We need a driverless counterbalanced forklift for our catalogue. The buyers are mid-size warehouses and factories that run pallets between floor, dock and racking on two shifts and can't find drivers. They want one truck that their own fitter can look after. Plan on 200 a year. I want the build cost near €45,000. We weld, machine, paint and assemble here, and we have the usual outside people: foundries, forges, moulders, rolling mills, gear cutters, plastics formers, sheet-metal shops, hydraulics and electronics dealers.

It has to carry 1,600 kg at a 500 mm load centre and put it away at 4.5 m. Pallets are 1,200 x 1,000, and Euro pallets entered from the 800 side. Fork fittings follow ISO 2328 class 2A (407 mm over the carriage bars), because customers swap attachments. Keep it under 1,150 mm wide and 3.5 m long with forks. It must drive through 2.5 m doorways, and lift its forks to 1 m under a 2.5 m ceiling. Unladen it may weigh 4 t at most, for the sake of upstairs floors. On long runs I want at least 2 m/s. Floors are smooth, dry concrete, with people walking about, so ISO 3691-4 applies, and ISO 22915-2 for stability, which asks for 4% of slope when stacking.

Electrics are 48 V, and it should run 8 hours on a charge. It uses our existing dock, which has two sprung contacts, one above the other, 89 mm apart and centred 631 mm above the floor, on the truck's left. The customer's fitter must be able to get the battery out without an overhead crane and without taking the truck apart.

The designer's answer:

### What tips the truck

The fork faces stand 395 mm ahead of the front axle, so the load's centre is 895 mm ahead of it. The load's moment is 1,600 x 0.895 = 1,432 kg·m. Everything heavy therefore goes to the rear. The counterweight is 877 kg about 1.24 m behind the axle (1,090 kg·m), and the 708 kg battery sits at 0.741 m (525 kg·m). Those two alone outweigh the rated load. With the rest of the truck I estimate tipping at 2,310 kg in the lower lift. That leaves (2,310 - 1,600) x 0.895 / 1.3 = 490 kg on the rear axle.

One iron casting would be the usual counterweight. Iron is lighter than steel, so 877 kg would fill 122 litres instead of 112, and the tail is already full. It also needs a large pattern. Three flame-cut steel slabs on four M20 rods need none, which suits the cost aim.

### Which wheels drive

A single driven and steered rear wheel is the cheapest layout. With 490 kg on it at rest and a friction of 0.5 it can hold back 2.4 kN. On 4,800 kg of truck and load that is 0.5 m/s², or 7 m to stop from full speed. So the front wheels drive and brake, each with its own motor.

Each 4.5 kW motor works through 4:1 spur gears and a bought 7:1 planetary set, 28:1 in all. Rated torque is 355 N·m a wheel, which gives 2 x 355 / 0.2285 = 3.1 kN. Rolling takes about 1 kN at 2% resistance. Gaining 0.6 m/s² takes another 2.9 kN, which falls to the 900 N·m peak (7.9 kN). The spring brakes give 2 x 32 x 28 / 0.2285 = 7.8 kN, or 1.6 m/s² laden. The tyre's middle falls within the width of the hub's outer taper roller bearing, so the wheel doesn't overhang its bearings. Smooth press-on solid tyres suit the floor.

The rear has two free wheels 180 mm apart under one steered post. They roll round each other as the post turns, so only the tyres' width scrubs. At a friction of 0.8, the most I expect, that takes 0.8 x 15.6 kN x 0.0255 m = 320 N·m unladen, against 430 rated. Locked together they would ask about 1,100.

### 4.5 m out of a 2.5 m doorway

A two-stage mast would need 2,225 mm of travel, 450 mm of overlap, 120 mm of roller insets and 105 mm of ground clearance. That is 2.9 m closed, too tall for the doors. Three stages close to 2,195 mm. The two upper stages each rise 1,485 mm, and the carriage rises 1,480 mm inside the inner stage.

The carriage has its own centre cylinder, so the forks reach 1 m before any rail moves. The order needs no valve. With the rated load the centre cylinder lifts at 2 x 1,840 kg x 9.81 / 3,117 mm² = 11.6 N/mm². The main pair needs (2 x 2,040 + 185) x 9.81 = 41.8 kN on 3,181 mm², or 13.2 N/mm². At the 14 N/mm² working pressure they give 43.6 and 44.5 kN. The main pair's 6% in hand must also cover friction, which has to be worked out before release; thicker rams are the remedy. Leaf chains double the travel in both lifts. Each of the main pair carries 10 kN against 66.7 kN breaking load.

### Rails that carry rollers on both sides

The carriage's rollers are 400 mm apart and its chains pull 615 mm behind the load's centre, so the load presses each roller with 1,600 x 9.81 x 0.615 / 0.4 / 2 = 12 kN. The outer rail is a rolled mast channel. The two moving rails carry tracks on both sides of the web, so they are I sections. A standard beam of this height and width has flanges about 7 mm thick, which would bend under these rollers at five times the stress of the 15.7 mm used here. I weld two flanges to a bevelled web, then straighten the rail, grind the tracks and ream the roller seats. A special rolling for about 1.7 km a year is the alternative to price later.

### Hanging and tilting the mast

The outer stage hangs on the two axle housings in bronze bushes, so the load's weight goes straight to the wheels. Pivots on the frame would send it through the cheek plates first.

Two 65/32 cylinders hold the mast at a lever of at least 310 mm. They give 24.9 kN·m at their working pressure of 16 N/mm² and 27.3 at the relief. The load alone asks 1,600 x 9.81 x 0.895 = 14.0. My estimate for the worst moving case is 23, only 8% under the working pressure. That case has to be worked out in full, and a wider bore fitted if it grows.

### A frame of flat plate round the battery

Two 12.7 mm side plates, two bulkheads and flat floors are laser-cut from S355 and welded. At 200 a year this needs no press tools. The white covers are vacuum-formed ABS, because injection moulds nearly a metre wide would not pay.

The battery lies across the truck on two acetal slides and is drawn out through the right-hand door. It is 522 wide and 627 high; slides, hinges and door stop leave 529 x 633 of the doorway free. Gear cases, axle housings and wheels are sand-cast ductile iron, since they are hollow or dished. Cylinders, motors, planetary sets, rollers, forks and controls are bought.

### Seeing, stopping and wiring

A 360-degree lidar stands on a hoop, with its top at 1,750 mm. The mast hides about 25 degrees on each side of straight ahead. Two safety scanners sit at the rear corners, so fast travel is counterweight first. They can't see the floor ahead of the forks, where photocells under the fork tips alone wouldn't protect people. A third scanner therefore looks forward from between the mast's rails. It stands on a 12.7 mm tongue screwed under the floor plate, so it doesn't tilt with the mast. The rails leave it about 65 degrees to each side, which covers the path of a 1,200 mm wide load from some 130 mm ahead of the fork faces. It scans about 160 mm above the floor, and a pallet reaches 100 mm below the tops of the forks. Forks first, the truck therefore carries them at 350 mm. Two separate relay channels remove drive torque, drop the contactor and close the brakes.

The centre cylinder's hose runs over a sheave with a 180 mm groove, because DN10 hose bends to a 90 mm radius. The sensor cable runs on a second sheave beside it. Motor cables drop to the drive units through clips on the pump shelf's edge.

### Building and servicing it

The frame is welded and painted first. Steering, counterweight and hydraulics follow, then the drive units, which are built on the bench. Battery, electronics and cowl come next. The mast is nested on the bench and hung on the axle, and wheels, forks and covers go on last. The front scanner comes up from below on its tongue once the mast hangs, because the middle stage's tie would pass only 14 mm above it on the way in. The strainer and return filter lift out through a window in the pump shelf. The brakes come off in the 45 mm gap between them. A motor can only be changed with its drive unit out.

### Check against the brief

- **4.5 m lift:** met empty, 4,507 mm with the mast upright. To be tested with a load, since tyres, mast and forks may give by more than the 7 mm in hand. That give has to be calculated and the strokes lengthened to suit. A pallet hangs 100 mm below the fork tops, so it goes onto beams up to 4.4 m only; we must ask the buyer whether 4.5 m means the beams.
- **1,600 kg at 500 mm:** met to 3.3 m, **missed** above. The limit falls evenly to 1,400 kg at 4.5 m to keep the truck stable. The counterweight must grow, and the tail with it; how much has to be worked out from the slope at 4.5 m, and the steering and rear tyres checked for the added weight. 387 mm of length and some 400 kg are free.
- **Stability:** to be tested. I estimate 5.1% of slope at the worst, against 4%. The sideways tests, on a 776 mm front track and one rear post, are still to be calculated.
- **ISO 3691-4:** **missed** in the brakes, the rest to be tested. If power fails, the brakes close at once. I estimate that the rear wheels then hop 3 mm from 0.1 m/s at height, and 18 mm from 0.3 m/s at the top of the carriage's own lift. With the forks up the spring brakes must close in two steps, even without power, the first gentle enough to keep the rear wheels down. The torque of that step, and what delays the second, have to be worked out. Forks first, the third scanner watches the floor under the raised load; its field is to be tested. A load near the floor hides the view, so the places where loads are picked up and set down are marked as hazard zones before the truck runs, and there it creeps.
- **Width, length:** met, 1,034 mm, and at most 3,113 mm with the mast fully back.
- **2.5 m doorway:** met, 2,217 mm with the mast fully back.
- **Forks at 1 m under 2.5 m:** met, about 2.2 m.
- **4 t:** to be weighed. The working figure is 3,200 kg; a tally by assembly is nearer 3,600.
- **2 m/s:** met counterweight first, 2.69 m/s. Forks first it is held to 0.3 m/s.
- **Class 2A and pallets:** met. The forks span 670 mm, or 556 for the 800 side, which has 600 between its outer blocks. A Euro pallet entered there is centred at 600 mm, so its limit is 1,600 x 895 / 995 = 1,439 kg up to 3.3 m.
- **48 V and dock:** met, with strips at 586.5 and 675.5 mm.
- **8 hours:** to be tested. 51.2 V x 405 Ah = 20.7 kWh allows 2.6 kW on average. A full charge takes at least 405 / 125 = 3.2 hours through the strips' fuse; how two shifts fit round that is a question for the buyer.
- **Battery removal:** met on drawn sizes only, with 2 mm at the door stop. Frame and tray tolerances can use that up; they must be summed and the stop narrowed to suit. The pull, about 1.4 kN at a friction of 0.2, and a table outside the door are to be tested. Nobody pulls that by hand, so we list a bought table with the truck, with a drive that both pulls and pushes. Its two hooks lock behind the side plate, through 30 mm holes under the doorway, so that the battery can't drop between them. The table itself isn't in the model yet.
- **€45,000:** not costed; parts and hours must be priced before release. The slabs, cut plate, formed covers and bought units serve it.

The larger counterweight, the two-step brakes and the battery table aren't in the model yet, and the truck can't be released without them.

design.py (build123d, millimetres) builds the pieces and their assembly, and ends with product, the parts list, where each made piece names the folder of its shop programs. Its other words: bodies: what moves as one, the first standing still; joins: how the copies of a body hold; joints: a tree, each at 0 in the pose drawn; stops: copies that meet at the end of a range; loops: pins that close a linkage; couples: gears, screws, belts and cables; rolls: how it runs on the floor; springs: their two ends; cables: drawn only; order: each copy with the way it comes from, and how far; show: about six seconds of the product at work; along: threaded on before the wire is fixed; carries: the load of its use; yearly: how many are made in a year; spec: the ratings, loads, sizes and flows of such a product; drives: what moves each axis; tools: tool points with their payload. Part 1 of 7:

FILE: design.py
"""Driverless counterbalanced forklift: 1.6 t at 500 mm, three-stage mast to 4.5 m, 48 V.

The origin is on the floor under the front axle; +x is the truck's left, the forks point to -y.
"""

import functools
import math

from build123d import *


# ---------------------------------------------------------------- stock and standards
T3, T5, T6, T8, T10, T13, T16, T19, T25, T32, T38, T51, T76 = 3.04, 4.76, 6.35, 7.94, 9.53, 12.7, 15.88, 19.05, 25.4, 31.75, 38.1, 50.8, 76.2
T_FOLD = 2.66  # folded sheet; the inside radius is one thickness
PITCH = {3: 0.5, 4: 0.7, 5: 0.8, 6: 1, 8: 1.25, 10: 1.5, 12: 1.75, 14: 2, 16: 2, 20: 2.5}
CLEAR = {3: 3.4, 4: 4.5, 5: 5.5, 6: 6.6, 8: 9, 10: 11, 12: 13.5, 14: 15.5, 16: 17.5, 20: 22}
SUNK_HEAD = {4: 8.96, 5: 11.2, 6: 13.44, 8: 17.92, 10: 22.4, 12: 26.88, 16: 33.6}  # ISO 10642
CAP_HEAD = {3: 5.5, 4: 7, 5: 8.5, 6: 10, 8: 13, 10: 16, 12: 18, 16: 24}  # ISO 4762
HEXAGON = {6: (10, 4, 5.2), 8: (13, 5.3, 6.8), 12: (18, 7.5, 10.8), 14: (21, 8.8, 12.8), 16: (24, 10, 14.8), 20: (30, 12.5, 18)}  # flats, head, nut
CLINCH = {4: (5.4, 7.9), 5: (6.4, 8.7)}  # self-clinching nuts: hole, body
FINE_PITCH = 1.5  # oil plugs, gland, hose fittings and wheel studs
BUTTON_HOLE = 22.3  # IEC 60947-5-1
SIDES = (1, -1)  # left, right

# ---------------------------------------------------------------- frame
HALF_WIDTH = 470
INSIDE = HALF_WIDTH - T13
SILL = 105  # ground clearance
FLOOR_TOP = SILL + T10
ARCH, ARCH_R, ARCH_NOSE, ARCH_INNER = (26, 215), 262, -25, 290
ARCH_REAR = ARCH[0] + ARCH_R
TOP_FRONT, TOP_FALL, TOP_END = (155, 1099), 4.1, 1000  # straight top edge of a side plate
REAR_FOOT, REAR_LEAN, REAR_END = (1288, 305), 7.5, 890  # straight rear edge
SHOULDER = [(1070, 1029), (1125, 1011), (1182, 965)]  # the corner between them
FRONT_BELLY = (28, 775)
TAIL = 1318
FRONT_WALL, REAR_WALL, WALL_TOP, WALL_T = 420, 1015, 895, T16  # bulkheads
BAY_FLOOR, CHEEK_TOE = 242, 70
PUMP_SHELF, PUMP_SHELF_FRONT = 690, 200
DECK_TOP = 480  # steering deck
DECK_FIXTURE = [(s * 150, y) for s in SIDES for y in (1070, 1400)]  # holes that hold it on the mill
CHEEK_FIXTURE = [(x, z) for x in (250, 390) for z in (160, 380)]  # likewise
SKIRT_START, SKIRT_BACK, SKIRT_ANGLE, SKIRT_R, SKIRT_TOP = 1300, 1560, 30, 230, 300
LEDGE_Z, LEDGE_OUT, LEDGE_FRONT, LEDGE_BACK, LEDGE_R = 108, 492, 300, 1602, 78
EDGE_WIDE, EDGE_HIGH, EDGE_LIP = 25, 32, 20
EDGE_SCREWS = [(s * (LEDGE_OUT - 11), y) for s in SIDES for y in (340, 800, 1260)] + [(s * 200, LEDGE_BACK - 11) for s in SIDES]
SCANNER, SCANNER_GUARD_Z, SCANNER_PLATE_R = (436, 1545), 209, 44
SCANNER_SCREWS = [(SCANNER[0] + s * 20, SCANNER[1] - 41) for s in SIDES]
FRONT_SCANNER_Y, TONGUE = -240, (-45, 45, -272, 150)  # between the mast's rails, behind the lowered carriage
TONGUE_SCREWS = [(s * 30, y) for s in SIDES for y in (95, 130)]
CABLE_HOLE = 22  # through the skirt and the steering deck
SKIRT_HOLE = (90, 175)  # along the skirt's slanted side, and height
DECK_CABLE_HOLE = (438, 1100)

RECESS, RECESS_SIZE, RECESS_DEEP = (285, 870), (170, 296), 40
PANEL, PANEL_SIZE, PANEL_SCREWS = (308, 867), (76, 250), (50, 222)
STOP_Z, KEY_Z, BUTTON_Z, SOCKET_Z, SELECTOR_Z = 942, 892, (850, 817, 784), 888, (835, 785)
LAMP = (456, 976)
SPEAKER, SPEAKER_SCREWS = (928, 943), 96
DISPLAY, DISPLAY_SIZE, DISPLAY_SCREWS = (603, 957), (135, 89), 155
CHARGE, CHARGE_SIZE, CHARGE_STRIP, CHARGE_PITCH, CHARGE_SCREWS = (1123, 631), (203, 162), (162, 38), 89, 134
CHARGE_FLOOR, CHARGE_CORNER, CHARGE_PLAY, CHARGE_COUNTERBORE = 5, 4, 0.2, 13  # pockets keep the strips from turning
CONTACT_POST, CONTACT_SPIGOT, LUG_PALM = (16, 20), 12, 2.4
DOORWAY, DOOR_GAP, DOOR_BOTTOM = (452, 1013, BAY_FLOOR + 4, 882), 3, 279
DOOR_AXIS, HINGE_Z = (-HALF_WIDTH + T3 + 4.3, 467), (340, 760)  # concealed hinges
DOOR_OPEN = 105  # so far that the latch and the finger cup stand clear of the battery's way out
LATCH, LATCH_SIZE, LATCH_SCREWS, LATCH_THROW = (734, 808), (84, 112), 102, 12
DOOR_STOP_Z, APRON_LAP = 550, 20
TABLE_HOLE, TABLE_HOLES = 30, [(561, 180), (921, 180)]  # the battery table's hooks lock behind the side plate
FINGER_HOLE, FINGER_SIZE = (733, 668), (130, 65)

# ---------------------------------------------------------------- counterweight
SLAB_T, TOP_SLAB_T = 152.4, 101.6
SLAB_HALF, SLAB_FRONT, SLAB_BACKS, SLAB_NOSE, SLAB_R = 420, 1034, (1478, 1458, 1425), 142, 200
LOWER_WELL, UPPER_WELL = (108, 1408), (82, 1378)
TIE_RODS = [(s * x, y) for s in SIDES for x, y in ((290, 1110), (230, 1320))]
TIE_ROD_LONG = 460

# ---------------------------------------------------------------- cowl, covers and hoop
COWL_FRONT, COWL_FLAT, COWL_R, COWL_BOTTOM, COWL_TOP = 65, 200, 400, 690, 1095
COWL_SCREW, CLEAT_TOE = (134, 698), (12, 22)  # the cleat's toe passes under the cowl to this screw
CLEAT_SCREW, CLEAT_THREAD = (178, 1040), 8.2  # driven from inside into a blind hole
BROW_RISE, BROW_T = 26.5, T6  # slope and thickness of the deck above the cowl
BROW_EDGE = [(454, 3), (440, 43), (375, 66), (312, 102), (178, 102), (178, 116)]  # x, height above the cowl
COVER_WALL, SEAM = 4, 0.5
COVER_SLOT, COVER_SLOT_END = 20, 80  # open under the brow, so that the cover comes off past the hoop's cables
TOP_SECTION = [(HALF_WIDTH, 0), (440, 44), (375, 69), (312, 107)]  # band, cove and plateau
TOP_LONG, TOP_ROUND = 1036, 225
HUMP_FRONT, HUMP_REAR, HUMP_END, HUMP_HIGH, HUMP_DRAFT = 178, 258, 962, (120, 148), 20
REAR_DEEP, REAR_ANGLE, REAR_R, REAR_HIGH, REAR_FALL, REAR_TOP_R = 243, 25, 230, 728, 27, 190
TOP_SCREWS, REAR_SCREWS = (85, 850), (90, 500)  # along the rims
TAB_SIZE, TAB_HOLE = (20, 5), 17  # flat bar; how far up its band a cover is screwed
HOOP_TUBE, HOOP_WALL, HOOP_CORNER, HOOP_X, HOOP_Y, HOOP_Z = 50, 3, 5, 297, 232, 1195
HOOP_RISE, HOOP_LEAN, HOOP_RUN, HOOP_ARCH_R, HOOP_BEND_R = 62, 48, 25, 265, 135
LIDAR_Y, LIDAR_POSTS, LIDAR_POST_HIGH, LIDAR_SCREWS = 555, (130, 100), 40, 76
ANTENNA_X, ANTENNA_Y, ANTENNA_WAY = 100, 550, ((0.75, 0, 0.66), (-0.18, 0.18, 0.97))

# ---------------------------------------------------------------- drive units; s is the distance from the centre plane
TYRE_D, TYRE_BORE, TYRE_WIDE, TYRE_S = 457, 308, 152, 312  # press-on 18 x 6 x 12 1/8
TYRE_BAND, TYRE_FIT = 6, 0.08  # the bands are sold 0.2 to 0.4 under the rim and stretch on
AXLE_Z = TYRE_D / 2
STUDS, STUD_CIRCLE, STUD_TURN = 5, 148, {1: 71, -1: 44}
STUD_LONG, STUD_HEAD, STUD_KNURL, STUD_HOLE, STUD_SEAT = 45, (20, 4.5), (15.04, 11), 15, (21, 5.5)  # pressed in from behind, their heads sunk in the hub's flange
WHEEL_DISC, WHEEL_DISC_T, WHEEL_SPIGOT = 440, 15, 60
DRIVE_MODULE, DRIVE_TEETH, PLANETARY_RATIO = 2, (20, 80), 7
MOTOR_OFFSET, MOTOR_ANGLE = DRIVE_MODULE * sum(DRIVE_TEETH) / 2, 30
CASE_S, CASE_T, CASE_R, CASE_POCKET, CASE_DRAFT = 204, 36, 112, 26, 1.5
GEAR_ROOM_R, MOTOR_PILOT, RING_D, SPIGOT_HIGH = 86, 68, 150, 19
DOWEL, DOWEL_LONG, DOWEL_SEAT, DOWEL_R, DOWELS = 6, 20, 12, 69, 6  # carry the ring gear's torque
PLUG_ANGLE, OIL_PLUG = 108.5, (12, 10)  # the lower port drains, the upper one fills and takes the breather
OIL_WAY, OIL_WAY_R, OIL_WAY_ANGLE = 9, 56, 120  # join the gear room and the planetary chamber, one at its lowest point
CHEEK_DOWEL, CHEEK_DOWELS = (12, 40), [(138, s * 80) for s in SIDES]  # set each drive unit on its cheek
STRUT, STRUT_SIZE = (48, 428), 38  # ties the cheeks against side thrust
HOUSING_S = CASE_S + CASE_T
HOUSING_D, HOUSING_FLANGE, JOURNAL_D, HOUSING_NOSE, HOUSING_LONG = 228, 18, 175, 140, 181
SCREW_RING = 100
HOUSING_ANGLES, COVER_ANGLES, MOTOR_ANGLES = (40, 95, 150, 210, 265, 320), (78, 122, 180, 238, 282), (15, 105, 255, 345)
CHEEK_BOLTS = [(112, 90), (112, -90), (165, 68), (165, -68), (195, 0)]  # along and across the line of centres
MOTOR_D, MOTOR_LONG, MOTOR_SHAFT, MOTOR_FLANGE = 216, 135, 19, 12
BRAKE_D, BRAKE_LONG, BRAKE_GRIP, BRAKE_CIRCLE, BRAKE_SHAFT = 148, 34, 18, 132, 25  # so flat that each comes off its shaft into the gap between the two
MOTOR_S = CASE_S - T13
TERMINAL_PITCH, LEVER_Z, LEVER_LONG = 30, 10, 165  # the motor's terminals; the brake's hand release
SUN_SHAFT, GEAR_S, GEAR_WIDE, RING_WIDE = 25, 206, 22, 40
SUN_BEARING, COVER_BEARING = (25, 47, 12), (17, 35, 10)  # 6005 in the case and 6003 in the cover, with the drive gear between them
SUN_BEARING_S = HOUSING_S + SPIGOT_HIGH - SUN_BEARING[2]
BIG_BEARING, SMALL_BEARING = (60, 110, 23.75, 22, 19), (40, 80, 19.75, 18, 16)  # 30212 and 30208: bore, outside, width, cone, cup
TAPER_ROLLERS = {  # from the data sheets: corner, roller, count, raceway angle, roller angle, apex, apex to roller
    BIG_BEARING: (2, 11.8, 19, 14.931, 13.126, -170.172, 187.151),
    SMALL_BEARING: (1.5, 9.4, 17, 13.856, 11.992, -131.026, 144.387),
}
SEAT_FIT, CUP_FIT = 0.02, 0.04  # k6 on shafts; N7 in the gear case, P7 for taper cups
BIG_SEAL, SMALL_SEAL = (100, 120, 8), (50, 80, 8)
BIG_NUT, SMALL_NUT = (55, 2, 75, 11), (35, 1.5, 52, 8)  # KM11 and KM7: thread, pitch, outside, width
BIG_WASHER, SMALL_WASHER = (55.1, 78, 5), (35.1, 52, 3.5)  # LS5578 and LS3552, between a lock nut and its bearing's cone: bore, outside, thickness
HUB_SHOULDERS, HUB_HEX, HUB_HEX_S, HUB_FLANGE_D, HUB_FLANGE_T = (352, 384), 42, (290, 309), JOURNAL_D - 1, 18  # the mast's bush passes over the flange

# ---------------------------------------------------------------- steering
WHEELBASE, REAR_TRACK = 1300, 180
REAR_TYRE_D, REAR_TYRE_BORE, REAR_TYRE_WIDE = 381, 286, 102  # press-on 15 x 4 x 11 1/4
REAR_AXLE_Z = REAR_TYRE_D / 2
REAR_SHOULDER, REAR_SPAN, REAR_AXLE_D, REAR_AXLE_FIT, REAR_COLLAR = 50, 31, 55, 0.05, (62, 5)
STEER_MODULE, STEER_TEETH, STEER_GEAR_WIDE = 4, (18, 72), 25
STEER_OFFSET = STEER_MODULE * sum(STEER_TEETH) / 2
POST_Z, POST_FLANGE_D, POST_FLANGE_T, POST_SCREW_R = 396, 164, 18, 66
STEER_GEAR_Z = POST_Z + POST_FLANGE_T
POST_SHOULDERS, POST_TOP = (478, 560), 603
TURRET_Z, TURRET_TOP, TURRET_D, TURRET_FLANGE_D, TURRET_FLANGE_T, TURRET_SCREW_R, TURRET_CAP_R = 441, 611, 140, 200, 18, 86, 63
STEER_PILOT, STEER_SHAFT, STEER_SCREW_R, STEER_MOTOR_HIGH = 100, 32, 68, 280
PINION_HUB, PINION_WASHER = (52, 58), (13, 37, 3)  # the washer is ISO 7093

# ---------------------------------------------------------------- mast, drawn upright and then tilted about the axle
POSE_TILT, TILT_FORWARD, TILT_BACK = 1, 5, 7
RAIL_DEEP, RAIL_WIDE, RAIL_WALL, RAIL_PITCH, RAIL_STAGGER = 135, 44, 16, 51, 18
OUTER, MIDDLE, INNER = 0, 1, 2
RAIL_X = [281 - k * RAIL_PITCH for k in range(3)]  # back of each web
RAIL_Y = [-196.5 - k * RAIL_STAGGER for k in range(3)]  # middle of each rail
RAIL_TRACK, FLANGE_T = RAIL_DEEP - 2 * RAIL_WALL, RAIL_WALL - 0.3  # between the flanges; an I rail's flange, as ground
RAIL_REAR = [y + RAIL_TRACK / 2 + thick for y, thick in zip(RAIL_Y, (RAIL_WALL, FLANGE_T, FLANGE_T))]
RAIL_Z = [(105, 2170), (115, 2178), (125, 2195)]
RAIL_LONG = [high - low for low, high in RAIL_Z]
RAIL_OUTWARD, RAIL_EDGE = 28, 3  # the moving stages' rails are I sections; the rear outward flange bears on the top roller of the stage outside
WEB_BEVEL = 6
ROLLER_D, ROLLER_HIGH, ROLLER_INSET, NOTCH_R = 102.6, 33.7, 60, 25
# The top roller stands through the front flange, the foot roller through the rear one: y, and z from the rail's end inward.
TOP_NOTCHES, FOOT_NOTCH = [(RAIL_WALL + NOTCH_R, long + NOTCH_R, long - 140) for long in RAIL_LONG], (-NOTCH_R, -NOTCH_R, 105)
ROLLER_SHIM = 1  # packs of 0 to 2 set the side play of the welded stages
ROLLER_HEAD, ROLLER_SPIGOT, ROLLER_THREAD, ROLLER_SCREW = 36, 9, (20, 1.5), 44  # a fitted shank of the pins' size takes each roller's load
ROLLER_SOCKET, SOCKET_DEEP, SOCKET_HOLE = 14, 10, (13.5, 12)
STAGE_LIFT, FREE_LIFT = 1485, (-40, 1440)
SADDLE_S, BUSH_D, BUSH_FLANGE, SADDLE_SCREW, CAP_EAR = 261, 185, 2.6, 108, 60
CAP_R, NIPPLE_ANGLE, GREASE_GROOVE, GREASE_HOLES = 112, 40, (5, 1), (3.5, 4)
SADDLE_FIXTURE, CAP_FIXTURE = [(-95, s * 90) for s in SIDES], [(50, s * 91) for s in SIDES]
FOOT_Z, TIE_Z, LIFT_HEAD_Z, INNER_FOOT_Z, INNER_SHELF_Z = 353, 1460, 2125, 292, 1040
CLASP_X, FOOT_ARM, FOOT_GUSSET = RAIL_X[INNER] - 2, 32, (28, 120)  # the inner crossmembers reach behind the webs
PASSAGE = (135, -112)  # the outer crossmembers are cut back so far for the inner stage's foot
HEAD_PLATE = [(-229, 2006), (-43, 2006), (114, 2060), (114, 2160), (-229, 2156)]
LIFT_CYLINDER, LIFT_BARREL, LIFT_RAM = (175, -86), 57, 45
FREE_Y, FREE_BARREL, FREE_RAM, FREE_HEAD_Z = -232, 80, 63, 1262
FREE_SPIGOT, FREE_EARS, EAR_BACK, EAR_BOLTS = (40, 8), (170, 12, 50), 28, 136  # the barrel stands in the inner foot and is bolted to the inner shelf
FREE_PORT_Z, ELBOW_REACH, ELBOW_R, ELBOW_NECK = 18, 30, 18, 2  # in line with the hose's groove, and so low that the ferrule stays under the sheave at full lift
HOSE_THREAD, HOSE_NUT, HOSE_NECK, FERRULE = (18, 11), (22, 15), 10, (21, 45)  # ISO 8434-1 12L, swaged on DN10 hose
SHEAVE_D, CHAIN_R, CHAIN_STRAND, CHAIN_SHEAVE_WIDE, CABLE_GROOVE_D, CABLE_FLANGE = 112, 48, 11, 30, 88, 7
CHAIN_LAND = 24  # between the flanges, for BL544 leaf chain
HOSE_SHEAVE, HOSE_SHEAVE_D, HOSE_SHEAVE_WIDE = (-40, 2012), 212, 30.5  # close under the lift head, which keeps hose and cable in their grooves
HOSE_GROOVE_D, HOSE_GROOVE_WIDE = 180, 18  # EN 857 2SC DN10 hose bends to a radius of 90
HOSE_R, MAST_CABLE_R, CABLE_R = HOSE_GROOVE_D / 2 + 8, HOSE_GROOVE_D / 2 + 4, CABLE_GROOVE_D / 2 + 4
ANCHOR_HIGH, ANCHOR_RISE, ANCHOR_TAIL = 32, 25, 20  # the nuts set the chains' length and take up their stretch
MAIN_SHEAVE_Z, MAIN_CHAIN_X, SHEAVE_PLAY = 2062, 98, 0.3  # the lift head lies too close above for a chain to ride off
FREE_SHEAVE_Z, FREE_CABLE_Z, KEEPER_R = 1322, 1436, 66  # the keepers hold the free-lift chains on their sheaves
PIN_D, SHORT_GRIP, PIN_HEAD, CIRCLIP_GROOVE = 25, 52, (34, 4), (23.9, 1.3)  # DIN 471
CHAIN_GRIP = 2 * T25 + CHAIN_SHEAVE_WIDE + SHEAVE_PLAY
RAM_SIDE_X = SHORT_GRIP / 2 + CHAIN_SHEAVE_WIDE + 2 * SHEAVE_PLAY
LONG_GRIP, CABLE_SHEAVE_WIDE = 2 * (RAM_SIDE_X + T10), 2 * (RAM_SIDE_X - SHEAVE_PLAY)
SHEAVE_LUG_X = (MAIN_CHAIN_X - CHAIN_GRIP / 2, MAIN_CHAIN_X + CHAIN_GRIP / 2 - T25)
HOSE_LUG_X = CHAIN_GRIP / 2 - T10
HOSE_X, MAST_CABLE_X, FREE_CHAIN_X = HOSE_LUG_X / 2, 41, (SHORT_GRIP / 2 + RAM_SIDE_X) / 2
MIDDLE_TIE_Z, MIDDLE_TIE_HIGH, HEAD_TIE, INNER_TIE_Z = 192, 74, (110, 2070), 2090
TILT_X, TILT_EYE, TILT_FOOT, TILT_BARREL, TILT_BORE, TILT_ROD = HOUSING_S + T19 / 2, (-85, 575), (345, 478), 75, 65, 32
TILT_BUSH = (28, 15)  # lined with PTFE, so that it needs no grease
GUIDE, GUIDE_SCREWS, BRACKET, CLAMP_Z, CLAMP_Y = (-194, 1888), 32, (-178, 1624), (1244, 1535), -76
TUBE_X, TUBE_Y, CONDUIT_Y, TUBE_Z, CONDUIT_Z = 296, -92, -62, (975, 2000), (1000, 1960)
WIRE_TUBE, CONDUIT = (16, 2), (10, 1.5)  # diameter, wall
ENCODER, ENCODER_SCREWS = (-135, 835), [(-186, 782), (-186, 888)]
BEACON = (366, -118)
COUPLER_D, COUPLER_LONG, COUPLER_Z, CABLE_TIE = 17, 60, 1418, (4.8, 1.3)  # in the beacon's lead, tied to the conduit
COUPLER_Y = CONDUIT_Y - (CONDUIT[0] + COUPLER_D) / 2
MANIFOLD_SCREWS, TILT_SENSOR = 70, (228, -75)
STAGE_JUNCTION, STAGE_JUNCTION_SIZE, STAGE_JUNCTION_SCREWS = (35, -158), (66, 64, 25), 40

# ---------------------------------------------------------------- carriage and forks: ISO 2328 class 2A
BAR_BACK, BAR_T, BAR_HIGH, BAR_LONG, BAR_BOTTOM, BAR_SPAN, LIP = -305, 50, 100, 955, 145, 407, (16, 13)
BAR_FRONT, BAR_TOP = BAR_BACK - BAR_T, BAR_BOTTOM + BAR_SPAN
END_POST_X, END_POST = 420, (50, 40)  # they tie the ends of the bars, so that both share each fork's pull
CARRIAGE_X, CARRIAGE_ROLLERS, CARRIAGE_TOP, ANCHOR_BAR_Z = RAIL_X[INNER] - RAIL_PITCH, (200, 600), 660, 362
OVER_TRAVEL, CARRIAGE_STOP = 5, (50, 40)  # from full free lift to the stops on the inner tie
FORK_X, FORK_WIDE, FORK_T, FORK_BLADE, FORK_TOP, FORK_LONG, NOSE_LONG, HEEL_R = 285, 100, 40, 97, 592, 1080, 93, 14
UPSET_R, HOOK_DEEP = 34, 36  # outside of the forged heel; the hooks, behind the shank
FORK_FACE = BAR_FRONT - FORK_T
FORK_END = FORK_FACE - FORK_LONG + NOSE_LONG
NOTCH_PITCH, NOTCH_WIDE, NOTCHES = 57, 13, 13  # one notch in, the forks span 556 and enter the 800 side of an EN 13698-1 pallet
STRIP_SCREW_IN, STRIP_THREAD, STRIP_TOP, STRIP_LIP_START = 14, 14, 480, 60
STRIP_SCREWS = [(FORK_FACE + STRIP_SCREW_IN, z) for z in (455, 250, 125)] + [(FORK_FACE - along, FORK_BLADE - STRIP_SCREW_IN) for along in (50, 300, 615, 935)]
NOSE_SCREWS = [(-8, 14), (12, 39)]
FACE_HALF, FACE_SCREW, BACKREST_BOLT = 185, (166, 27), (452, 58)  # x, and distance from a bar's lip
FACE_RECESS, RECESS_PLAY, FACE_EDGE, FACE_CORNER = 7, 1, 15, 10  # plate and screws lie below the bars' faces, so that the forks and their leads slide over them
BACKREST_FLAT, BACKREST_Y, BACKREST_FOOT, BACKREST_KNEE, BACKREST_TOP, BACKREST_R = (10, 50), BAR_FRONT - 11, (483, 155), 705, (388, 1280), 30
BACKREST_SHELF_Z, BACKREST_SLOPE, BACKREST_PITCH, BACKREST_BARS, BACKREST_BAR_T = 685, 27, 133, 6, 6
BACKREST_TAB_TOP, BACKREST_TAB_HOLES = 660, (322, 426, 560)
HOOD_WIDE, HOOD_TOE, HOOD_LEAN, HOOD_LONG, HOOD_BROW, HOOD_BEND, HOOD_CHEEK = 155, (BAR_FRONT - 79, 152), 16, 104, 50, 30, 16
HOOD_PIVOT, HOOD_SLOT_PIN, HOOD_STOP_UP, HOOD_SWING = (134, 30), (94, 32), 55, 22  # up the face and behind it; swung back, the hood lies behind the fork faces
HOOD_SLEEVE, HOOD_PLAY, HOOD_EAR = (4.3, 6, 3.5), 0.4, 7.5
HOOD_BRACKET_Z, HOOD_BRACKET_SCREWS = (160, 280), [(s * 48, 255) for s in SIDES]
HOOD_SPRING, SPRING_X, SPRING_UP, SPRING_STUD = (18, 1.5, 8, 64), 48, 80, (8, 12)  # outside, wire, active coils and free length
PALLET_SENSOR_SCREWS = [(s * 24, 200) for s in SIDES]

# ---------------------------------------------------------------- hydraulics and electrics
TANK_HALF, TANK_DEEP, TANK_Z, TANK_FLANGE = 180, 160, (140, 560), 30
TANK_SCREWS = [(s * (TANK_HALF + TANK_FLANGE / 2 + 2), z) for s in SIDES for z in (180, 520)]
SUCTION, RETURN, FITTING_SCREWS = (74, 379), (150, 335), 76
SHELF_WINDOW = (20, 188, 282)
PUMP_MOTOR, PUMP_AXIS_HIGH, PUMP_FEET = (-160, 304), 102, (220, 180)
VALVE, VALVE_SIZE = (265, 310), (110, 150, 90)
PRESSURE_SENSORS, PRESSURE_PORT = [(0, 62), (18, -63), (-18, -63)], (12, 10)  # on the valve block, behind the load-holding valves: lift, and both sides of the tilt pistons
MAST_CLIPS = [(-350, 6), (350, 6), (190, 6), (50, 8), (0, 6)]  # on the pump shelf's edge: x, and the cable's diameter
CORE_X, ENCODER_LEAD_X, BRAKE_LEAD_X = [MOTOR_S - TERMINAL_PITCH * k for k in (3, 2, 1)], 75, 24
CLIPS = MAST_CLIPS + [(s * x, d) for s in SIDES for x, d in ((BRAKE_LEAD_X, 6), (ENCODER_LEAD_X, 6), *[(x, 10) for x in CORE_X])]
CLIP_BAND, CLIP_REACH = 2.3, 8.5  # thickness; from the cable's skin to the screw
BATTERY_SIZE, BATTERY_Y, BATTERY_PLUG = (830, 522, 627), 741, (-350, 750)
PLUG_SIZE, PLUG_GRIP = (34, 84, 80), 0.04
SLIDE_WIDE, SLIDE_ENDS, SLIDE_Y = 50, (-455, 415), [BATTERY_Y + s * 215 for s in (-1, 1)]  # the battery is drawn out through the door on them
SLIDE_SCREW_X, BATTERY_BOLT_X, BATTERY_Z = (-380, 0, 380), -433, BAY_FLOOR + T6
SLIDE_SCREWS, BATTERY_BOLTS = [(x, y) for y in SLIDE_Y for x in SLIDE_SCREW_X], [(BATTERY_BOLT_X, y) for y in SLIDE_Y]
PLATE_HALF, PLATE_TOP = 400, WALL_TOP + T10
PLATE_SCREW_X = 360
INVERTER_SIZE, INVERTERS = (165, 210, 70), [(200, 555), (-200, 555), (0, 555)]  # left wheel, right wheel, pump
UNITS = {  # place and size on the electronics plate
    "Contactor": ((-250, 735), (90, 60, 80)),
    "Precharge unit": ((-340, 630), (90, 50, 40)),
    "Power block": ((-60, 735), (200, 60, 45)),
    "Converter": ((130, 735), (130, 80, 50)),
    "Steering drive": ((-90, 960), (140, 90, 50)),
    "Vehicle controller": ((-100, 845), (170, 100, 45)),
    "Safety controller": ((110, 845), (150, 90, 70)),
    "Navigation computer": ((-285, 900), (150, 170, 60)),
}
FAN, FAN_SIZE, FAN_SCREWS = (305, 760), 120, 105
BOARD, BOARD_SIZE, BOARD_T, BOARD_POST = (150, 958), (160, 90), 1.6, 10
BOARD_HOLES = [(x, s * 40) for x in (-75, 0, 75) for s in SIDES]
BOARD_PLUGS = sorted((s * (14 + 16 * k), -36) for s in SIDES for k in range(4)) + sorted((s * x, 36) for s in SIDES for x in (21, 53))  # J1 to J8 have two ways, J9 to J12 five
BOARD_POSTS = [(BOARD[0] + x, BOARD[1] + y) for x, y in BOARD_HOLES]


# ================================================================ helpers
BOTTOM = (Align.CENTER, Align.CENTER, Align.MIN)
TOP = (Align.CENTER, Align.CENTER, Align.MAX)
CUT = Mode.SUBTRACT


def sin(angle):
    return math.sin(math.radians(angle))


def cos(angle):
    return math.cos(math.radians(angle))


def tan(angle):
    return math.tan(math.radians(angle))


def polar(r, angle, centre=(0, 0)):
    return centre[0] + r * cos(angle), centre[1] + r * sin(angle)


def ring(r, count, start=0, centre=(0, 0)):
    return [polar(r, start + 360 * k / count, centre) for k in range(count)]


def grid(centre, wide, high=0):
    """Two places side by side, or the four corners of a rectangle."""
    return [(centre[0] + a * wide / 2, centre[1] + b * high / 2) for a in SIDES for b in (SIDES if high else (0,))]


def whole(half):
    """A symmetric outline from its +x half."""
    return [*half, *[(-x, y) for x, y in reversed(half) if x]]


def aim(at, way, x_dir=None):
    return (Plane(at, x_dir, way) if x_dir else Plane(at, z_dir=way)).location


def outline(points, mode=Mode.ADD):
    return Polygon(*points, align=None, mode=mode)


def panel(x0, x1, y0, y1, mode=Mode.ADD):
    return outline([(x0, y0), (x1, y0), (x1, y1), (x0, y1)], mode)


def holes(d, places):
    with Locations(*places):
        Circle(d / 2, mode=CUT)


def block(x0, x1, y0, y1, z0, z1, mode=Mode.ADD):
    with Locations(((x0 + x1) / 2, (y0 + y1) / 2, (z0 + z1) / 2)):
        Box(abs(x1 - x0), abs(y1 - y0), abs(z1 - z0), mode=mode)


def rounds(d, z0, z1, places=((0, 0),), mode=Mode.ADD):
    with Locations(*[(x, y, min(z0, z1)) for x, y in places]):
        Cylinder(d / 2, abs(z1 - z0), align=BOTTOM, mode=mode)


def turned(profile):
    """A solid of revolution about z from (diameter, z) corners."""
    with BuildPart() as part:
        with BuildSketch(Plane.XZ):
            outline([(d / 2, z) for d, z in profile])
        revolve(axis=Axis.Z)
    return part.part


def tapped(size, depth, places):
    """Blind threads below each place: the thread, the run-out of the tap drill and its point."""
    core = size - PITCH[size]
    end = -depth - 2 * PITCH[size]
    with Locations(*places):
        add(turned([(0, 0), (size, 0), (size, -depth), (core, -depth), (core, end), (0, end - 0.3 * core)]), mode=CUT)


def reamed(d, depth, places):
    """Blind reamed holes below each place, with the point of the drill."""
    core, end = round(d - 0.2, 1), -depth - 0.5
    with Locations(*places):
        add(turned([(0, 0), (d, 0), (d, -depth), (core, -depth), (core, end), (0, end - 0.3 * core)]), mode=CUT)


def sunk(size, depth, places):
    """Countersunk clearance holes below each place."""
    head, hole = SUNK_HEAD[size], CLEAR[size]
    with Locations(*places):
        add(turned([(0, 0), (head, 0), (hole, (hole - head) / 2), (hole, -depth), (0, -depth)]), mode=CUT)


def bent(points, radius, thickness):
    """The section of a bent sheet whose hollow side runs through the points, turning left."""
    inner = [Vector(point) for point in points]
    rights = [(b - a).normalized().cross(Vector(0, 0, 1)) for a, b in zip(inner, inner[1:])]
    outer = [p + (a + b) * (thickness / (1 + a.dot(b))) for p, a, b in zip(inner, rights[:1] + rights, rights + rights[-1:])]
    with BuildSketch() as section:
        outline([*outer, *reversed(inner)])
        for corners, r in ((outer, radius + thickness), (inner, radius)):
            fillet([section.vertices().sort_by_distance(corner)[0] for corner in corners[1:-1]], r)
    return section.sketch


def rear_plan(half, front, corner, deep, angle, radius):
    """The plan of the truck's tail: straight sides, slanted flanks, round corners and a flat back."""
    with BuildSketch() as plan:
        outline(whole([(half, front), (half, corner), (half - deep * tan(angle), corner + deep)]))
        fillet(plan.vertices().group_by(Axis.Y)[-1], radius)
    return plan.sketch


def gear_outline(module, teeth):
    """Involute teeth of 20 degrees, 0.1 module of backlash to the pair; one tooth lies on +x."""
    pitch = module * teeth / 2
    base, tip, root = pitch * cos(20), pitch + module, pitch - 1.25 * module

    def half_angle(r):
        roll = math.acos(min(base / r, 1))
        return math.degrees((math.pi / 2 - 0.05) / teeth + tan(20) - math.radians(20) - math.tan(roll) + roll)

    neck = root + 0.3 * module
    start = max(base, neck + 0.1 * module)
    radii = [start + (tip - start) * k for k in (0, 0.2, 0.5, 1)]
    foot = half_angle(neck) + math.degrees(0.25 * module / root)
    with BuildLine() as tooth:
        for s in SIDES:
            Polyline(polar(root, s * foot), polar(neck, s * half_angle(neck)), polar(start, s * half_angle(start)))
            Spline(*[polar(r, s * half_angle(r)) for r in radii])
        ThreePointArc(polar(tip, -half_angle(tip)), (tip, 0), polar(tip, half_angle(tip)))
        Line(polar(root, foot), polar(root, 360 / teeth - foot))
    face = Face(Wire([edge.rotate(Axis.Z, 360 * k / teeth) for k in range(teeth) for edge in tooth.edges()]))
    return face if face.normal_at().Z > 0 else -face


KEYS = {MOTOR_SHAFT: (6, 6, 3.5), SUN_SHAFT: (8, 7, 4), STEER_SHAFT: (10, 8, 5)}  # DIN 6885: wide, high, seat
PINION_KEY, GEAR_KEY, BRAKE_KEY, STEER_KEY = (MOTOR_SHAFT, 18), (SUN_SHAFT, 36), (BRAKE_SHAFT, 20), (STEER_SHAFT, 50)  # shaft, length


def led_in_bore(d, high):
    add(turned([(0, 0), (d + 1, 0), (d, 0.5), (d, high - 0.5), (d + 1, high), (0, high)]), mode=CUT)


def keyed_bore(bore, high, tight):
    led_in_bore(bore - tight, high)
    hub_keyway(bore, high)


def hub_keyway(bore, high):
    wide, key_high, seat = KEYS[bore]
    block(0, bore / 2 + key_high - seat + 0.3, -wide / 2, wide / 2, 0, high, CUT)


def shaft_keyway(size, z):
    with Locations(key_place(size, z)):
        add(make_key(size, SEAT_FIT), mode=CUT)


def key_place(size, z):
    bore = size[0]
    return aim((bore / 2 - KEYS[bore][2], 0, z), (1, 0, 0), (0, 0, 1))


# ================================================================ standard parts
def make_key(size, under=0):
    bore, long = size
    wide, high, _ = KEYS[bore]
    with BuildPart() as key:
        with BuildSketch():
            SlotOverall(long, wide - under)
        extrude(amount=high)
    return key.part


def socket(flats, z, depth):
    with BuildSketch(Plane.XY.offset(z)) as hexagon:
        RegularPolygon(flats / 2, 6, major_radius=False)
    extrude(hexagon.sketch, amount=-depth, mode=CUT)


def shank(d, long):
    return [(0, -long), (0.85 * d, -long), (d, 0.075 * d - long)]


@functools.cache
def make_cap_screw(d, long):
    head = CAP_HEAD[d]
    with BuildPart() as screw:
        add(turned([*shank(d, long), (d, 0), (head, 0), (head, 0.9 * d), (head - 0.2 * d, d), (0, d)]))
        socket(0.8 * d, d, 0.55 * d)
    return screw.part


@functools.cache
def make_button_screw(d, long):
    head, high = {3: 5.7, 4: 7.6, 5: 9.5, 6: 10.5}[d], 0.55 * d
    with BuildPart() as screw:
        add(turned([*shank(d, long), (d, 0), (head, 0), (head, 0.15 * high), (0.85 * head, 0.55 * high), (0.5 * head, high), (0, high)]))
        socket(0.6 * d, high, 0.6 * high)
    return screw.part


@functools.cache
def make_sunk_screw(d, long):
    head = SUNK_HEAD[d]
    with BuildPart() as screw:
        add(turned([*shank(d, long), (d, (d - head) / 2), (head, 0), (0, 0)]))
        socket(0.62 * d, 0, 0.35 * d)
    return screw.part


def hexagon(flats, z0, z1):
    with BuildSketch(Plane.XY.offset(z0)) as section:
        RegularPolygon(flats / 2, 6, major_radius=False)
    extrude(section.sketch, amount=z1 - z0)


@functools.cache
def make_bolt(d, long):
    with BuildPart() as bolt:
        add(turned([*shank(d, long), (d, 0), (0, 0)]))
        hexagon(HEXAGON[d][0], 0, HEXAGON[d][1])
    return bolt.part


@functools.cache
def make_nut(d, thin=False):
    with BuildPart() as nut:
        hexagon(HEXAGON[d][0], 0, d / 2 if thin else HEXAGON[d][2])
        Hole(d / 2)
    return nut.part


def make_insert_nut(d):
    flats, _, high = HEXAGON[d]
    with BuildPart() as nut:
        add(make_nut(d))
        add(turned([(d, high), (0.94 * flats, high), (0.8 * flats, high + 0.3 * d), (d, high + 0.3 * d)]))
    return nut.part


@functools.cache
def make_clinch_nut(d):
    hole, body = CLINCH[d]
    return turned([(d, -0.9), (hole, -0.9), (hole, 0), (body, 0), (body, 2), (d, 2)])


@functools.cache
def make_dowel(d=DOWEL, long=DOWEL_LONG):
    return turned([(0, 0), (0.8 * d, 0), (d, 0.1 * d), (d, long - 0.1 * d), (0.8 * d, long), (0, long)])


@functools.cache
def make_wheel_nut():
    with BuildPart() as nut:
        add(turned([(0, 0), (30, 0), (30, 2), (21, 5), (0, 5)]))
        hexagon(21, 2, 14)
        Hole(7)
    return nut.part


@functools.cache
def make_wheel_stud():
    """The underside of its head lies on z = 0; the knurl is drawn at its pitch diameter"""
    (head, high), (knurl, long) = STUD_HEAD, STUD_KNURL
    return turned([*shank(14, STUD_LONG), (14, -long - 1), (knurl, -long), (knurl, 0), (head, 0), (head, high - 1), (head - 2, high), (0, high)])


@functools.cache
def make_rod(d, long):
    return turned([*shank(d, long), (d, 0), (0, 0)])


def make_set_screw(d, long):
    with BuildPart() as screw:
        add(turned([(0, -long), (0.7 * d, -long), (d, 0.15 * d - long), (d, 0), (0, 0)]))
        socket(d / 2, 0, d / 2)
    return screw.part


def make_sleeve(bore, outside, long):
    return turned([(bore, 0), (outside, 0), (outside, long), (bore, long)])


def make_ball_bearing_inner(size):
    bore, outside, wide = size
    return make_sleeve(bore, bore + 0.32 * (outside - bore), wide)


def make_ball_bearing_outer(size):
    bore, outside, wide = size
    return make_sleeve(bore + 0.32 * (outside - bore) + 0.1, outside, wide)


GREASE_NIPPLE_D = 6  # thread, major diameter
GREASE_NIPPLE_DEEP = 5.5  # length of the thread
GREASE_NIPPLE_AF = 7  # hexagon, across flats
GREASE_NIPPLE_BODY = 3  # height of the hexagon
GREASE_NIPPLE_HEAD = 6.5  # diameter of the head's bead, which the coupler grips


def make_grease_nipple():
    """DIN 71412 A; the underside of its hexagon lies on z = 0."""
    with BuildPart() as nipple:
        Cylinder(GREASE_NIPPLE_D / 2, GREASE_NIPPLE_DEEP, align=TOP)
        chamfer(nipple.edges().group_by(Axis.Z)[0], 0.6)
        with BuildSketch():
            RegularPolygon(GREASE_NIPPLE_AF / 2, 6, major_radius=False, rotation=30)
        extrude(amount=GREASE_NIPPLE_BODY)
        with BuildSketch(Plane(origin=(0, 0, GREASE_NIPPLE_BODY), x_dir=(1, 0, 0), z_dir=(0, -1, 0))):  # half the head
            Polygon((0, 0), (3, 0), (2.45, 1.4), (2.45, 2.8), (GREASE_NIPPLE_HEAD / 2, 3.8), (GREASE_NIPPLE_HEAD / 2, 4.9), (1.6, 7.5), (0, 7.5), align=None)
        revolve(axis=Axis.Z)
        with Locations((0, 0, GREASE_NIPPLE_BODY + 7.5)):
            Cylinder(1, 1, mode=CUT)
            with Locations((0, 0, -0.9)):
                Sphere(0.9)  # the ball that closes it
        with Locations((0, 0, GREASE_NIPPLE_BODY)):
            Cylinder(1.25, GREASE_NIPPLE_DEEP + GREASE_NIPPLE_BODY, align=TOP, mode=CUT)
    return nipple.part


def make_breather():
    d, long = OIL_PLUG
    with BuildPart() as breather:
        add(turned([*shank(d, long), (d, 9), (15, 9), (15, 15), (12, 17), (0, 17)]))
        hexagon(17, 3, 9)
    return breather.part


@functools.cache
def make_bearing_cup(size):
    """The back of the cup lies on z = 0."""
    _, outside, _, _, wide = size
    _, _, _, angle, _, apex, _ = TAPER_ROLLERS[size]
    with BuildPart() as cup:
        Cylinder(outside / 2, wide, align=BOTTOM)
        fillet(cup.edges().filter_by(GeomType.CIRCLE).sort_by(Axis.Z)[0], 1.5)
        Cone(0.04 - apex * tan(angle), 0.04 + (wide - apex) * tan(angle), wide, align=BOTTOM, mode=CUT)
    return cup.part


@functools.cache
def make_bearing_cone(size):
    """The cone with its cage and rollers; its back lies at the bearing's full width."""
    bore, outside, total, wide, _ = size
    corner, roller, count, angle, lean, apex, reach = TAPER_ROLLERS[size]
    long, low, high = 0.68 * wide, total - 0.87 * wide, total - 0.19 * wide
    r_low, r_high = ((z - apex) * tan(2 * lean - angle) + 0.05 for z in (low, high))
    cage, flare = (bore + outside) / 4 + 0.2 * roller, 0.41 * wide * tan(lean)
    with BuildPart() as cone:
        with Locations((0, 0, (low + high) / 2)):
            Cone(cage - flare, cage + flare, 0.82 * wide)
            Cone(cage - flare - 0.12 * roller, cage + flare - 0.12 * roller, 0.82 * wide, mode=CUT)
        with Locations(*[Rot(0, 0, 360 * k / count) * Pos(0, 0, apex) * Rot(0, lean, 0) * Pos(0, 0, reach) for k in range(count)]):
            Cone((reach - long / 2) * tan(angle - lean), (reach + long / 2) * tan(angle - lean), long)
        with BuildSketch(Plane.XZ):
            outline([(bore / 2, total - wide), (r_low + 0.12 * roller, total - wide), (r_low + 0.12 * roller, low), (r_low, low), (r_high, high),
                     (r_high + 0.35 * roller, high), (r_high + 0.35 * roller, total), (bore / 2, total)])
        revolve(axis=Axis.Z)
        fillet(cone.edges().filter_by(GeomType.CIRCLE).group_by(Axis.Z)[-1].sort_by(SortBy.RADIUS)[0], corner)
    return cone.part


def make_shaft_seal(size):
    """The air side lies on z = 0."""
    bore, outside, wide = size
    return turned([(bore + 3, 0), (outside, 0), (outside, wide), (outside - 4, wide), (outside - 4, 2.5), (bore + 6, 2.5),
                   (bore + 6, wide - 1), (bore, wide - 1), (bore, wide - 3)])


def make_lock_nut(size):
    thread, _, outside, wide = size
    with BuildPart() as nut:
        add(turned([(thread, 0), (outside - 8, 0), (outside, 2), (outside, wide), (thread, wide)]))
        with PolarLocations(outside / 2, 4):
            Box(5, 6, wide, align=BOTTOM, mode=CUT)
    return nut.part


@functools.cache
def make_circlip():
    with BuildPart() as clip:
        with BuildSketch():
            Circle(14.6)
            with Locations(*grid((0, -14), 8.4)):
                Circle(2.4)
            Circle(CIRCLIP_GROOVE[0] / 2, mode=CUT)
            panel(-2.1, 2.1, -20, 0, CUT)
        extrude(amount=1.2)
    return clip.part


def make_grommet(hole, bore, grip):
    lip = hole + 3
    return turned([(bore, -1.5), (lip, -1.5), (lip, 0), (hole, 0), (hole, grip), (lip, grip), (lip - 2, grip + 2), (bore, grip + 2)])


def make_deck_bush():
    return turned([(17, -T32), (CABLE_HOLE - 1, -T32), (CABLE_HOLE, 2 - T32), (CABLE_HOLE, 0), (26, 0), (26, 2), (17, 2)])


@functools.cache
def make_panel_nut():
    with BuildPart() as nut:
        rounds(29, 0, 6)
        rounds(3, 0, 6, ring(14.5, 8), CUT)
        Hole(11)
    return nut.part


# ================================================================ frame weldment
TOP_REAR = (TOP_END, TOP_FRONT[1] - (TOP_END - TOP_FRONT[0]) * tan(TOP_FALL))
REAR_TOP = (REAR_FOOT[0] - (REAR_END - REAR_FOOT[1]) * tan(REAR_LEAN), REAR_END)
ARCH_END = math.degrees(math.acos((ARCH_NOSE - ARCH[0]) / ARCH_R))

def side_outline():
    nose, heel = polar(ARCH_R, ARCH_END, ARCH), (ARCH_REAR, ARCH[1])
    with BuildSketch() as side:
        with BuildLine():
            Polyline(heel, (ARCH_REAR, SILL), (TAIL, SILL), (TAIL, REAR_FOOT[1]), REAR_FOOT, REAR_TOP)
            ThreePointArc(REAR_TOP, SHOULDER[2], SHOULDER[1])
            ThreePointArc(SHOULDER[1], SHOULDER[0], TOP_REAR)
            Line(TOP_REAR, TOP_FRONT)
            ThreePointArc(TOP_FRONT, FRONT_BELLY, nose)
            ThreePointArc(nose, polar(ARCH_R, 45, ARCH), heel)
        make_face()
        with Locations(RECESS):
            RectangleRounded(*RECESS_SIZE, 10, mode=CUT)
        holes(BUTTON_HOLE, [LAMP])
        holes(CLEAR[5], [COWL_SCREW])
    return side.sketch


def make_left_side():
    with BuildPart() as side:
        with BuildSketch():
            add(side_outline())
            holes(6, grid(CHARGE, CHARGE_SCREWS))
            holes(32, [(CHARGE[0], CHARGE[1] + s * CHARGE_PITCH / 2) for s in SIDES])  # round the contact studs
        extrude(amount=T13)
        tapped(6, CLEAT_THREAD, [aim((*CLEAT_SCREW, 0), (0, 0, -1))])
    return side.part


def make_right_side():
    with BuildPart() as side:
        with BuildSketch():
            add(side_outline())
            panel(*DOORWAY, CUT)
            holes(TABLE_HOLE, TABLE_HOLES)
            with Locations(DISPLAY):
                RectangleRounded(DISPLAY_SIZE[0] + 1, DISPLAY_SIZE[1] + 1, 4, mode=CUT)
            holes(6.5, [SPEAKER, *[p for k in (1, 2, 3) for p in ring(12 * k, 6 * k, 0, SPEAKER)]])  # sound holes
        extrude(amount=T13)
        tapped(6, CLEAT_THREAD, [(*CLEAT_SCREW, T13)])
        tapped(4, 7, [(y, z, T13) for y, z in grid(DISPLAY, DISPLAY_SCREWS) + grid(SPEAKER, SPEAKER_SCREWS)])
    return side.part


def make_floor():
    with BuildPart() as floor:
        with BuildSketch():
            panel(-INSIDE, INSIDE, ARCH_REAR + T6, REAR_WALL + WALL_T)
            panel(-HOUSING_S - T19, HOUSING_S + T19, CHEEK_TOE, FRONT_WALL)
            holes(40, [*grid((0, 730), 600), (0, TANK_PORT_Y)])
            holes(8, TONGUE_SCREWS)
        extrude(amount=T10)
    return floor.part


def bulkhead(front):
    with BuildPart() as wall:
        with BuildSketch():
            panel(-INSIDE, INSIDE, FLOOR_TOP, WALL_TOP)
            with Locations((0, 790)):
                SlotOverall(420, 90, mode=CUT)
            if front:
                holes(8, TANK_SCREWS)
                with Locations((0, 470)):
                    RectangleRounded(330, 370, 40, mode=CUT)
        extrude(amount=WALL_T)
        tapped(8, 18, [aim((s * PLATE_SCREW_X, WALL_TOP, WALL_T / 2), (0, 1, 0)) for s in SIDES])
    return wall.part


def make_front_bulkhead():
    return bulkhead(front=True)


def make_rear_bulkhead():
    return bulkhead(front=False)


def make_battery_floor():
    with BuildPart() as floor:
        with BuildSketch():
            panel(-INSIDE, INSIDE, FRONT_WALL + WALL_T, REAR_WALL)
            with GridLocations(380, 0, 2, 1), Locations((0, BATTERY_Y)):
                RectangleRounded(260, 340, 40, mode=CUT)
            holes(12, BATTERY_BOLTS)
            holes(6, SLIDE_SCREWS)
        extrude(amount=T13)
    return floor.part


def make_battery_slide():
    with BuildPart() as slide:
        with BuildSketch():
            panel(*SLIDE_ENDS, -SLIDE_WIDE / 2, SLIDE_WIDE / 2)
            holes(CLEAR[12], [(BATTERY_BOLT_X, 0)])
        extrude(amount=T6)
        sunk(6, T6, [(x, 0, T6) for x in SLIDE_SCREW_X])
    return slide.part


PUMP_SCREWS = grid(PUMP_MOTOR, *PUMP_FEET)
VALVE_SCREWS = grid(VALVE, VALVE_SIZE[0] - 20, VALVE_SIZE[1] - 20)
TANK_Y = FRONT_WALL - T5
TANK_PORT_Y = TANK_Y - TANK_DEEP / 2
FILTER_SCREWS = ring(FITTING_SCREWS / 2, 2, 0, SUCTION) + ring(FITTING_SCREWS / 2, 2, 90, RETURN)


def make_pump_shelf():
    right, left, front = SHELF_WINDOW
    with BuildPart() as shelf:
        with BuildSketch():
            panel(-INSIDE, INSIDE, PUMP_SHELF_FRONT, FRONT_WALL)
            holes(10, PUMP_SCREWS)
            holes(8, VALVE_SCREWS)
            holes(36, [(VALVE[0], RETURN[1])])  # return hose
            with Locations(((right + left) / 2, FRONT_WALL)):
                RectangleRounded(left - right, 2 * (FRONT_WALL - front), 20, mode=CUT)
        extrude(amount=T13)
        tapped(5, 10, [aim((x + d / 2 + CLIP_REACH, PUMP_SHELF_FRONT, T13 / 2), (0, -1, 0)) for x, d in CLIPS])
    return shelf.part


def cheek(hand):
    """Carries a drive unit and the foot of a tilt cylinder; hand 1 is the left one."""
    mouth = CASE_R + 6
    bolts, dowels = ([(u * cos(MOTOR_ANGLE) - v * sin(MOTOR_ANGLE), AXLE_Z + u * sin(MOTOR_ANGLE) + v * cos(MOTOR_ANGLE)) for u, v in places]
                     for places in (CHEEK_BOLTS, CHEEK_DOWELS))
    with BuildPart() as plate:
        with BuildSketch():
            outline([(CHEEK_TOE, FLOOR_TOP), (FRONT_WALL, FLOOR_TOP), (FRONT_WALL, TILT_FOOT[1] + 30), (TILT_FOOT[0], TILT_FOOT[1] + 30),
                     (TILT_FOOT[0] - 28, TILT_FOOT[1]), (TILT_FOOT[0] - 50, 405), (STRUT[0] + 78, 405), (STRUT[0] + 28, STRUT[1] + 27),
                     (STRUT[0] - 28, STRUT[1] + 27), (STRUT[0] - 28, AXLE_Z)])
            with Locations(TILT_FOOT):
                Circle(30)
            holes(2 * mouth, [(0, AXLE_Z)])
            holes(TILT_BUSH[0] - SEAT_FIT, [TILT_FOOT])
            holes(CHEEK_DOWEL[0] - SEAT_FIT, dowels)
            holes(CLEAR[6], CHEEK_FIXTURE)
        extrude(amount=T19)
        sunk(16, T19, [aim((y, z, T19 * (hand > 0)), (0, 0, hand)) for y, z in (*bolts, STRUT)])
    return plate.part


def make_left_cheek():
    return cheek(1)


def make_right_cheek():
    return cheek(-1)


def make_axle_strut():
    with BuildPart() as strut:
        Box(2 * HOUSING_S, STRUT_SIZE, STRUT_SIZE)
        tapped(16, 24, [aim((s * HOUSING_S, 0, 0), (s, 0, 0)) for s in SIDES])
    return strut.part


def make_wheel_arch():
    with BuildPart() as arch:
        with BuildSketch():
            with BuildLine():
                Line((ARCH_REAR, SILL), (ARCH_REAR, ARCH[1]))
                CenterArc(ARCH, ARCH_R, 0, ARCH_END)
                offset(amount=T6, side=Side.RIGHT)
            make_face()
        extrude(amount=INSIDE - ARCH_INNER)
    return arch.part


STEER_MOTOR = (0, WHEELBASE - STEER_OFFSET)
TURRET_SCREWS, STEER_SCREWS = ring(TURRET_SCREW_R, 6), ring(STEER_SCREW_R, 4, 45)


def make_steering_deck():
    with BuildPart() as deck:
        with BuildSketch():
            add(rear_plan(INSIDE, REAR_WALL + WALL_T, 1262, 220, REAR_ANGLE, 215))
            holes(TURRET_D + 0.1, [(0, WHEELBASE)])
            holes(STEER_PILOT + 0.1, [STEER_MOTOR])
            holes(12, [(x, WHEELBASE + y) for x, y in TURRET_SCREWS])
            holes(8, [(x, STEER_MOTOR[1] + y) for x, y in STEER_SCREWS])
            holes(20, TIE_RODS)
            holes(CLEAR[6], DECK_FIXTURE)
            holes(CABLE_HOLE, grid((0, DECK_CABLE_HOLE[1]), 2 * DECK_CABLE_HOLE[0]))
        extrude(amount=T32)
    return deck.part


def skirt_point(side, along, out=0):
    """A point on the outside of the skirt's slanted flank."""
    return side * (INSIDE - along * sin(SKIRT_ANGLE) + out * cos(SKIRT_ANGLE)), SKIRT_START + along * cos(SKIRT_ANGLE) + out * sin(SKIRT_ANGLE)


def make_rear_skirt():
    start = skirt_point(1, 0, -T6)
    corner = (start[0] - (SKIRT_BACK - T6 - start[1]) * tan(SKIRT_ANGLE), SKIRT_BACK - T6)
    with BuildPart() as skirt:
        extrude(bent(whole([start, corner]), SKIRT_R - T6, T6), amount=SKIRT_TOP - SILL)
        with Locations(*[aim((*skirt_point(s, SKIRT_HOLE[0]), SKIRT_HOLE[1] - SILL), (s * cos(SKIRT_ANGLE), sin(SKIRT_ANGLE), 0)) for s in SIDES]):
            Hole(CABLE_HOLE / 2, T6 + 1)
    return skirt.part


def make_bumper_ledge():
    with BuildPart() as ledge:
        with BuildSketch() as plan:
            panel(-LEDGE_OUT, LEDGE_OUT, LEDGE_FRONT, LEDGE_BACK)
            fillet(plan.vertices().group_by(Axis.Y)[-1], LEDGE_R)
            panel(-HALF_WIDTH, HALF_WIDTH, 0, TAIL, CUT)
            add(rear_plan(INSIDE, 0, SKIRT_START, SKIRT_BACK - SKIRT_START, SKIRT_ANGLE, SKIRT_R), mode=CUT)
            holes(5, EDGE_SCREWS)
        extrude(amount=T13)
    return ledge.part


def scanner_plate():
    x, y = SCANNER
    root = skirt_point(1, 30)
    with BuildSketch() as plate:
        outline([root, (HALF_WIDTH, root[1]), (x + SCANNER_PLATE_R, y), (x - SCANNER_PLATE_R, y), skirt_point(1, 150)])
        with Locations(SCANNER):
            Circle(SCANNER_PLATE_R)
    return plate.sketch


def make_scanner_base():
    with BuildPart() as base:
        with BuildSketch():
            add(scanner_plate())
            holes(5, SCANNER_SCREWS)
        extrude(amount=T16)
    return base.part


def make_scanner_guard():
    with BuildPart() as guard:
        with BuildSketch():
            add(scanner_plate())
            with Locations((SCANNER[0], SCANNER_SCREWS[0][1])):
                SlotOverall(58, 20, mode=CUT)  # for the driver
            holes(36, [(SCANNER[0], 1430)])
        extrude(amount=T19)
    return guard.part


def make_scanner_tongue():
    """It carries the front scanner; screwed under the floor, it stays level when the mast tilts."""
    with BuildPart() as tongue:
        with BuildSketch():
            panel(*TONGUE)
            holes(5, [(s * 20, FRONT_SCANNER_Y + 41) for s in SIDES])
        extrude(amount=T13)
        sunk(8, T13, [aim((x, y, 0), (0, 0, -1)) for x, y in TONGUE_SCREWS])
    return tongue.part


def make_switch_recess():
    """A folded tray; it opens toward +z."""
    wide, high = (v / 2 + 1 for v in RECESS_SIZE)
    centre = (PANEL[0] - RECESS[0], 0)
    with BuildPart() as tray:
        for plane, half, long in ((Plane.XZ, wide, high), (Plane.YZ, high, wide)):
            with BuildSketch(plane):
                add(bent([(-half, RECESS_DEEP), (-half, T_FOLD), (half, T_FOLD), (half, RECESS_DEEP)], T_FOLD, T_FOLD))
            extrude(amount=long - T_FOLD, both=True)
        with BuildSketch():
            with Locations(centre):
                RectangleRounded(46, 204, 5)
            with Locations(*grid(centre, *PANEL_SCREWS)):
                Circle(CLINCH[4][0] / 2)
        extrude(amount=T_FOLD, mode=CUT)
    return tray.part


def slab(back, well, thickness):
    with BuildPart() as weight:
        with BuildSketch():
            add(rear_plan(SLAB_HALF, SLAB_FRONT, back - SLAB_NOSE, SLAB_NOSE, REAR_ANGLE, SLAB_R))
            with Locations((0, SLAB_FRONT)):
                RectangleRounded(2 * well[0], 2 * (well[1] - SLAB_FRONT), 60, mode=CUT)
            holes(CLEAR[20], TIE_RODS)
        extrude(amount=thickness)
    return weight.part


def make_lower_counterweight():
    return slab(SLAB_BACKS[0], LOWER_WELL, SLAB_T)


def make_middle_counterweight():
    return slab(SLAB_BACKS[1], UPPER_WELL, SLAB_T)


def make_upper_counterweight():
    return slab(SLAB_BACKS[2], UPPER_WELL, TOP_SLAB_T)


def make_contact_edge():
    with BuildPart() as edge:
        for grow, z0, z1, mode in ((EDGE_WIDE, -EDGE_HIGH, 4, Mode.ADD), (0, 0, 4, CUT), (-EDGE_LIP, -EDGE_HIGH, 0, CUT)):
            with BuildSketch(Plane.XY.offset(z0)) as plan:
                panel(-LEDGE_OUT - grow, LEDGE_OUT + grow, LEDGE_FRONT, LEDGE_BACK + grow)
                fillet(plan.vertices().group_by(Axis.Y)[-1], LEDGE_R + grow)
            extrude(amount=z1 - z0, mode=mode)
            if mode == Mode.ADD:
                fillet([e for e in edge.edges() if e.center().Y > LEDGE_FRONT + 1 and abs(e.tangent_at(0).Z) < 0.1], 13)
        rounds(CLEAR[5], -EDGE_HIGH, 0, EDGE_SCREWS, CUT)
        rounds(11, -EDGE_HIGH, -4, EDGE_SCREWS, CUT)
    return edge.part
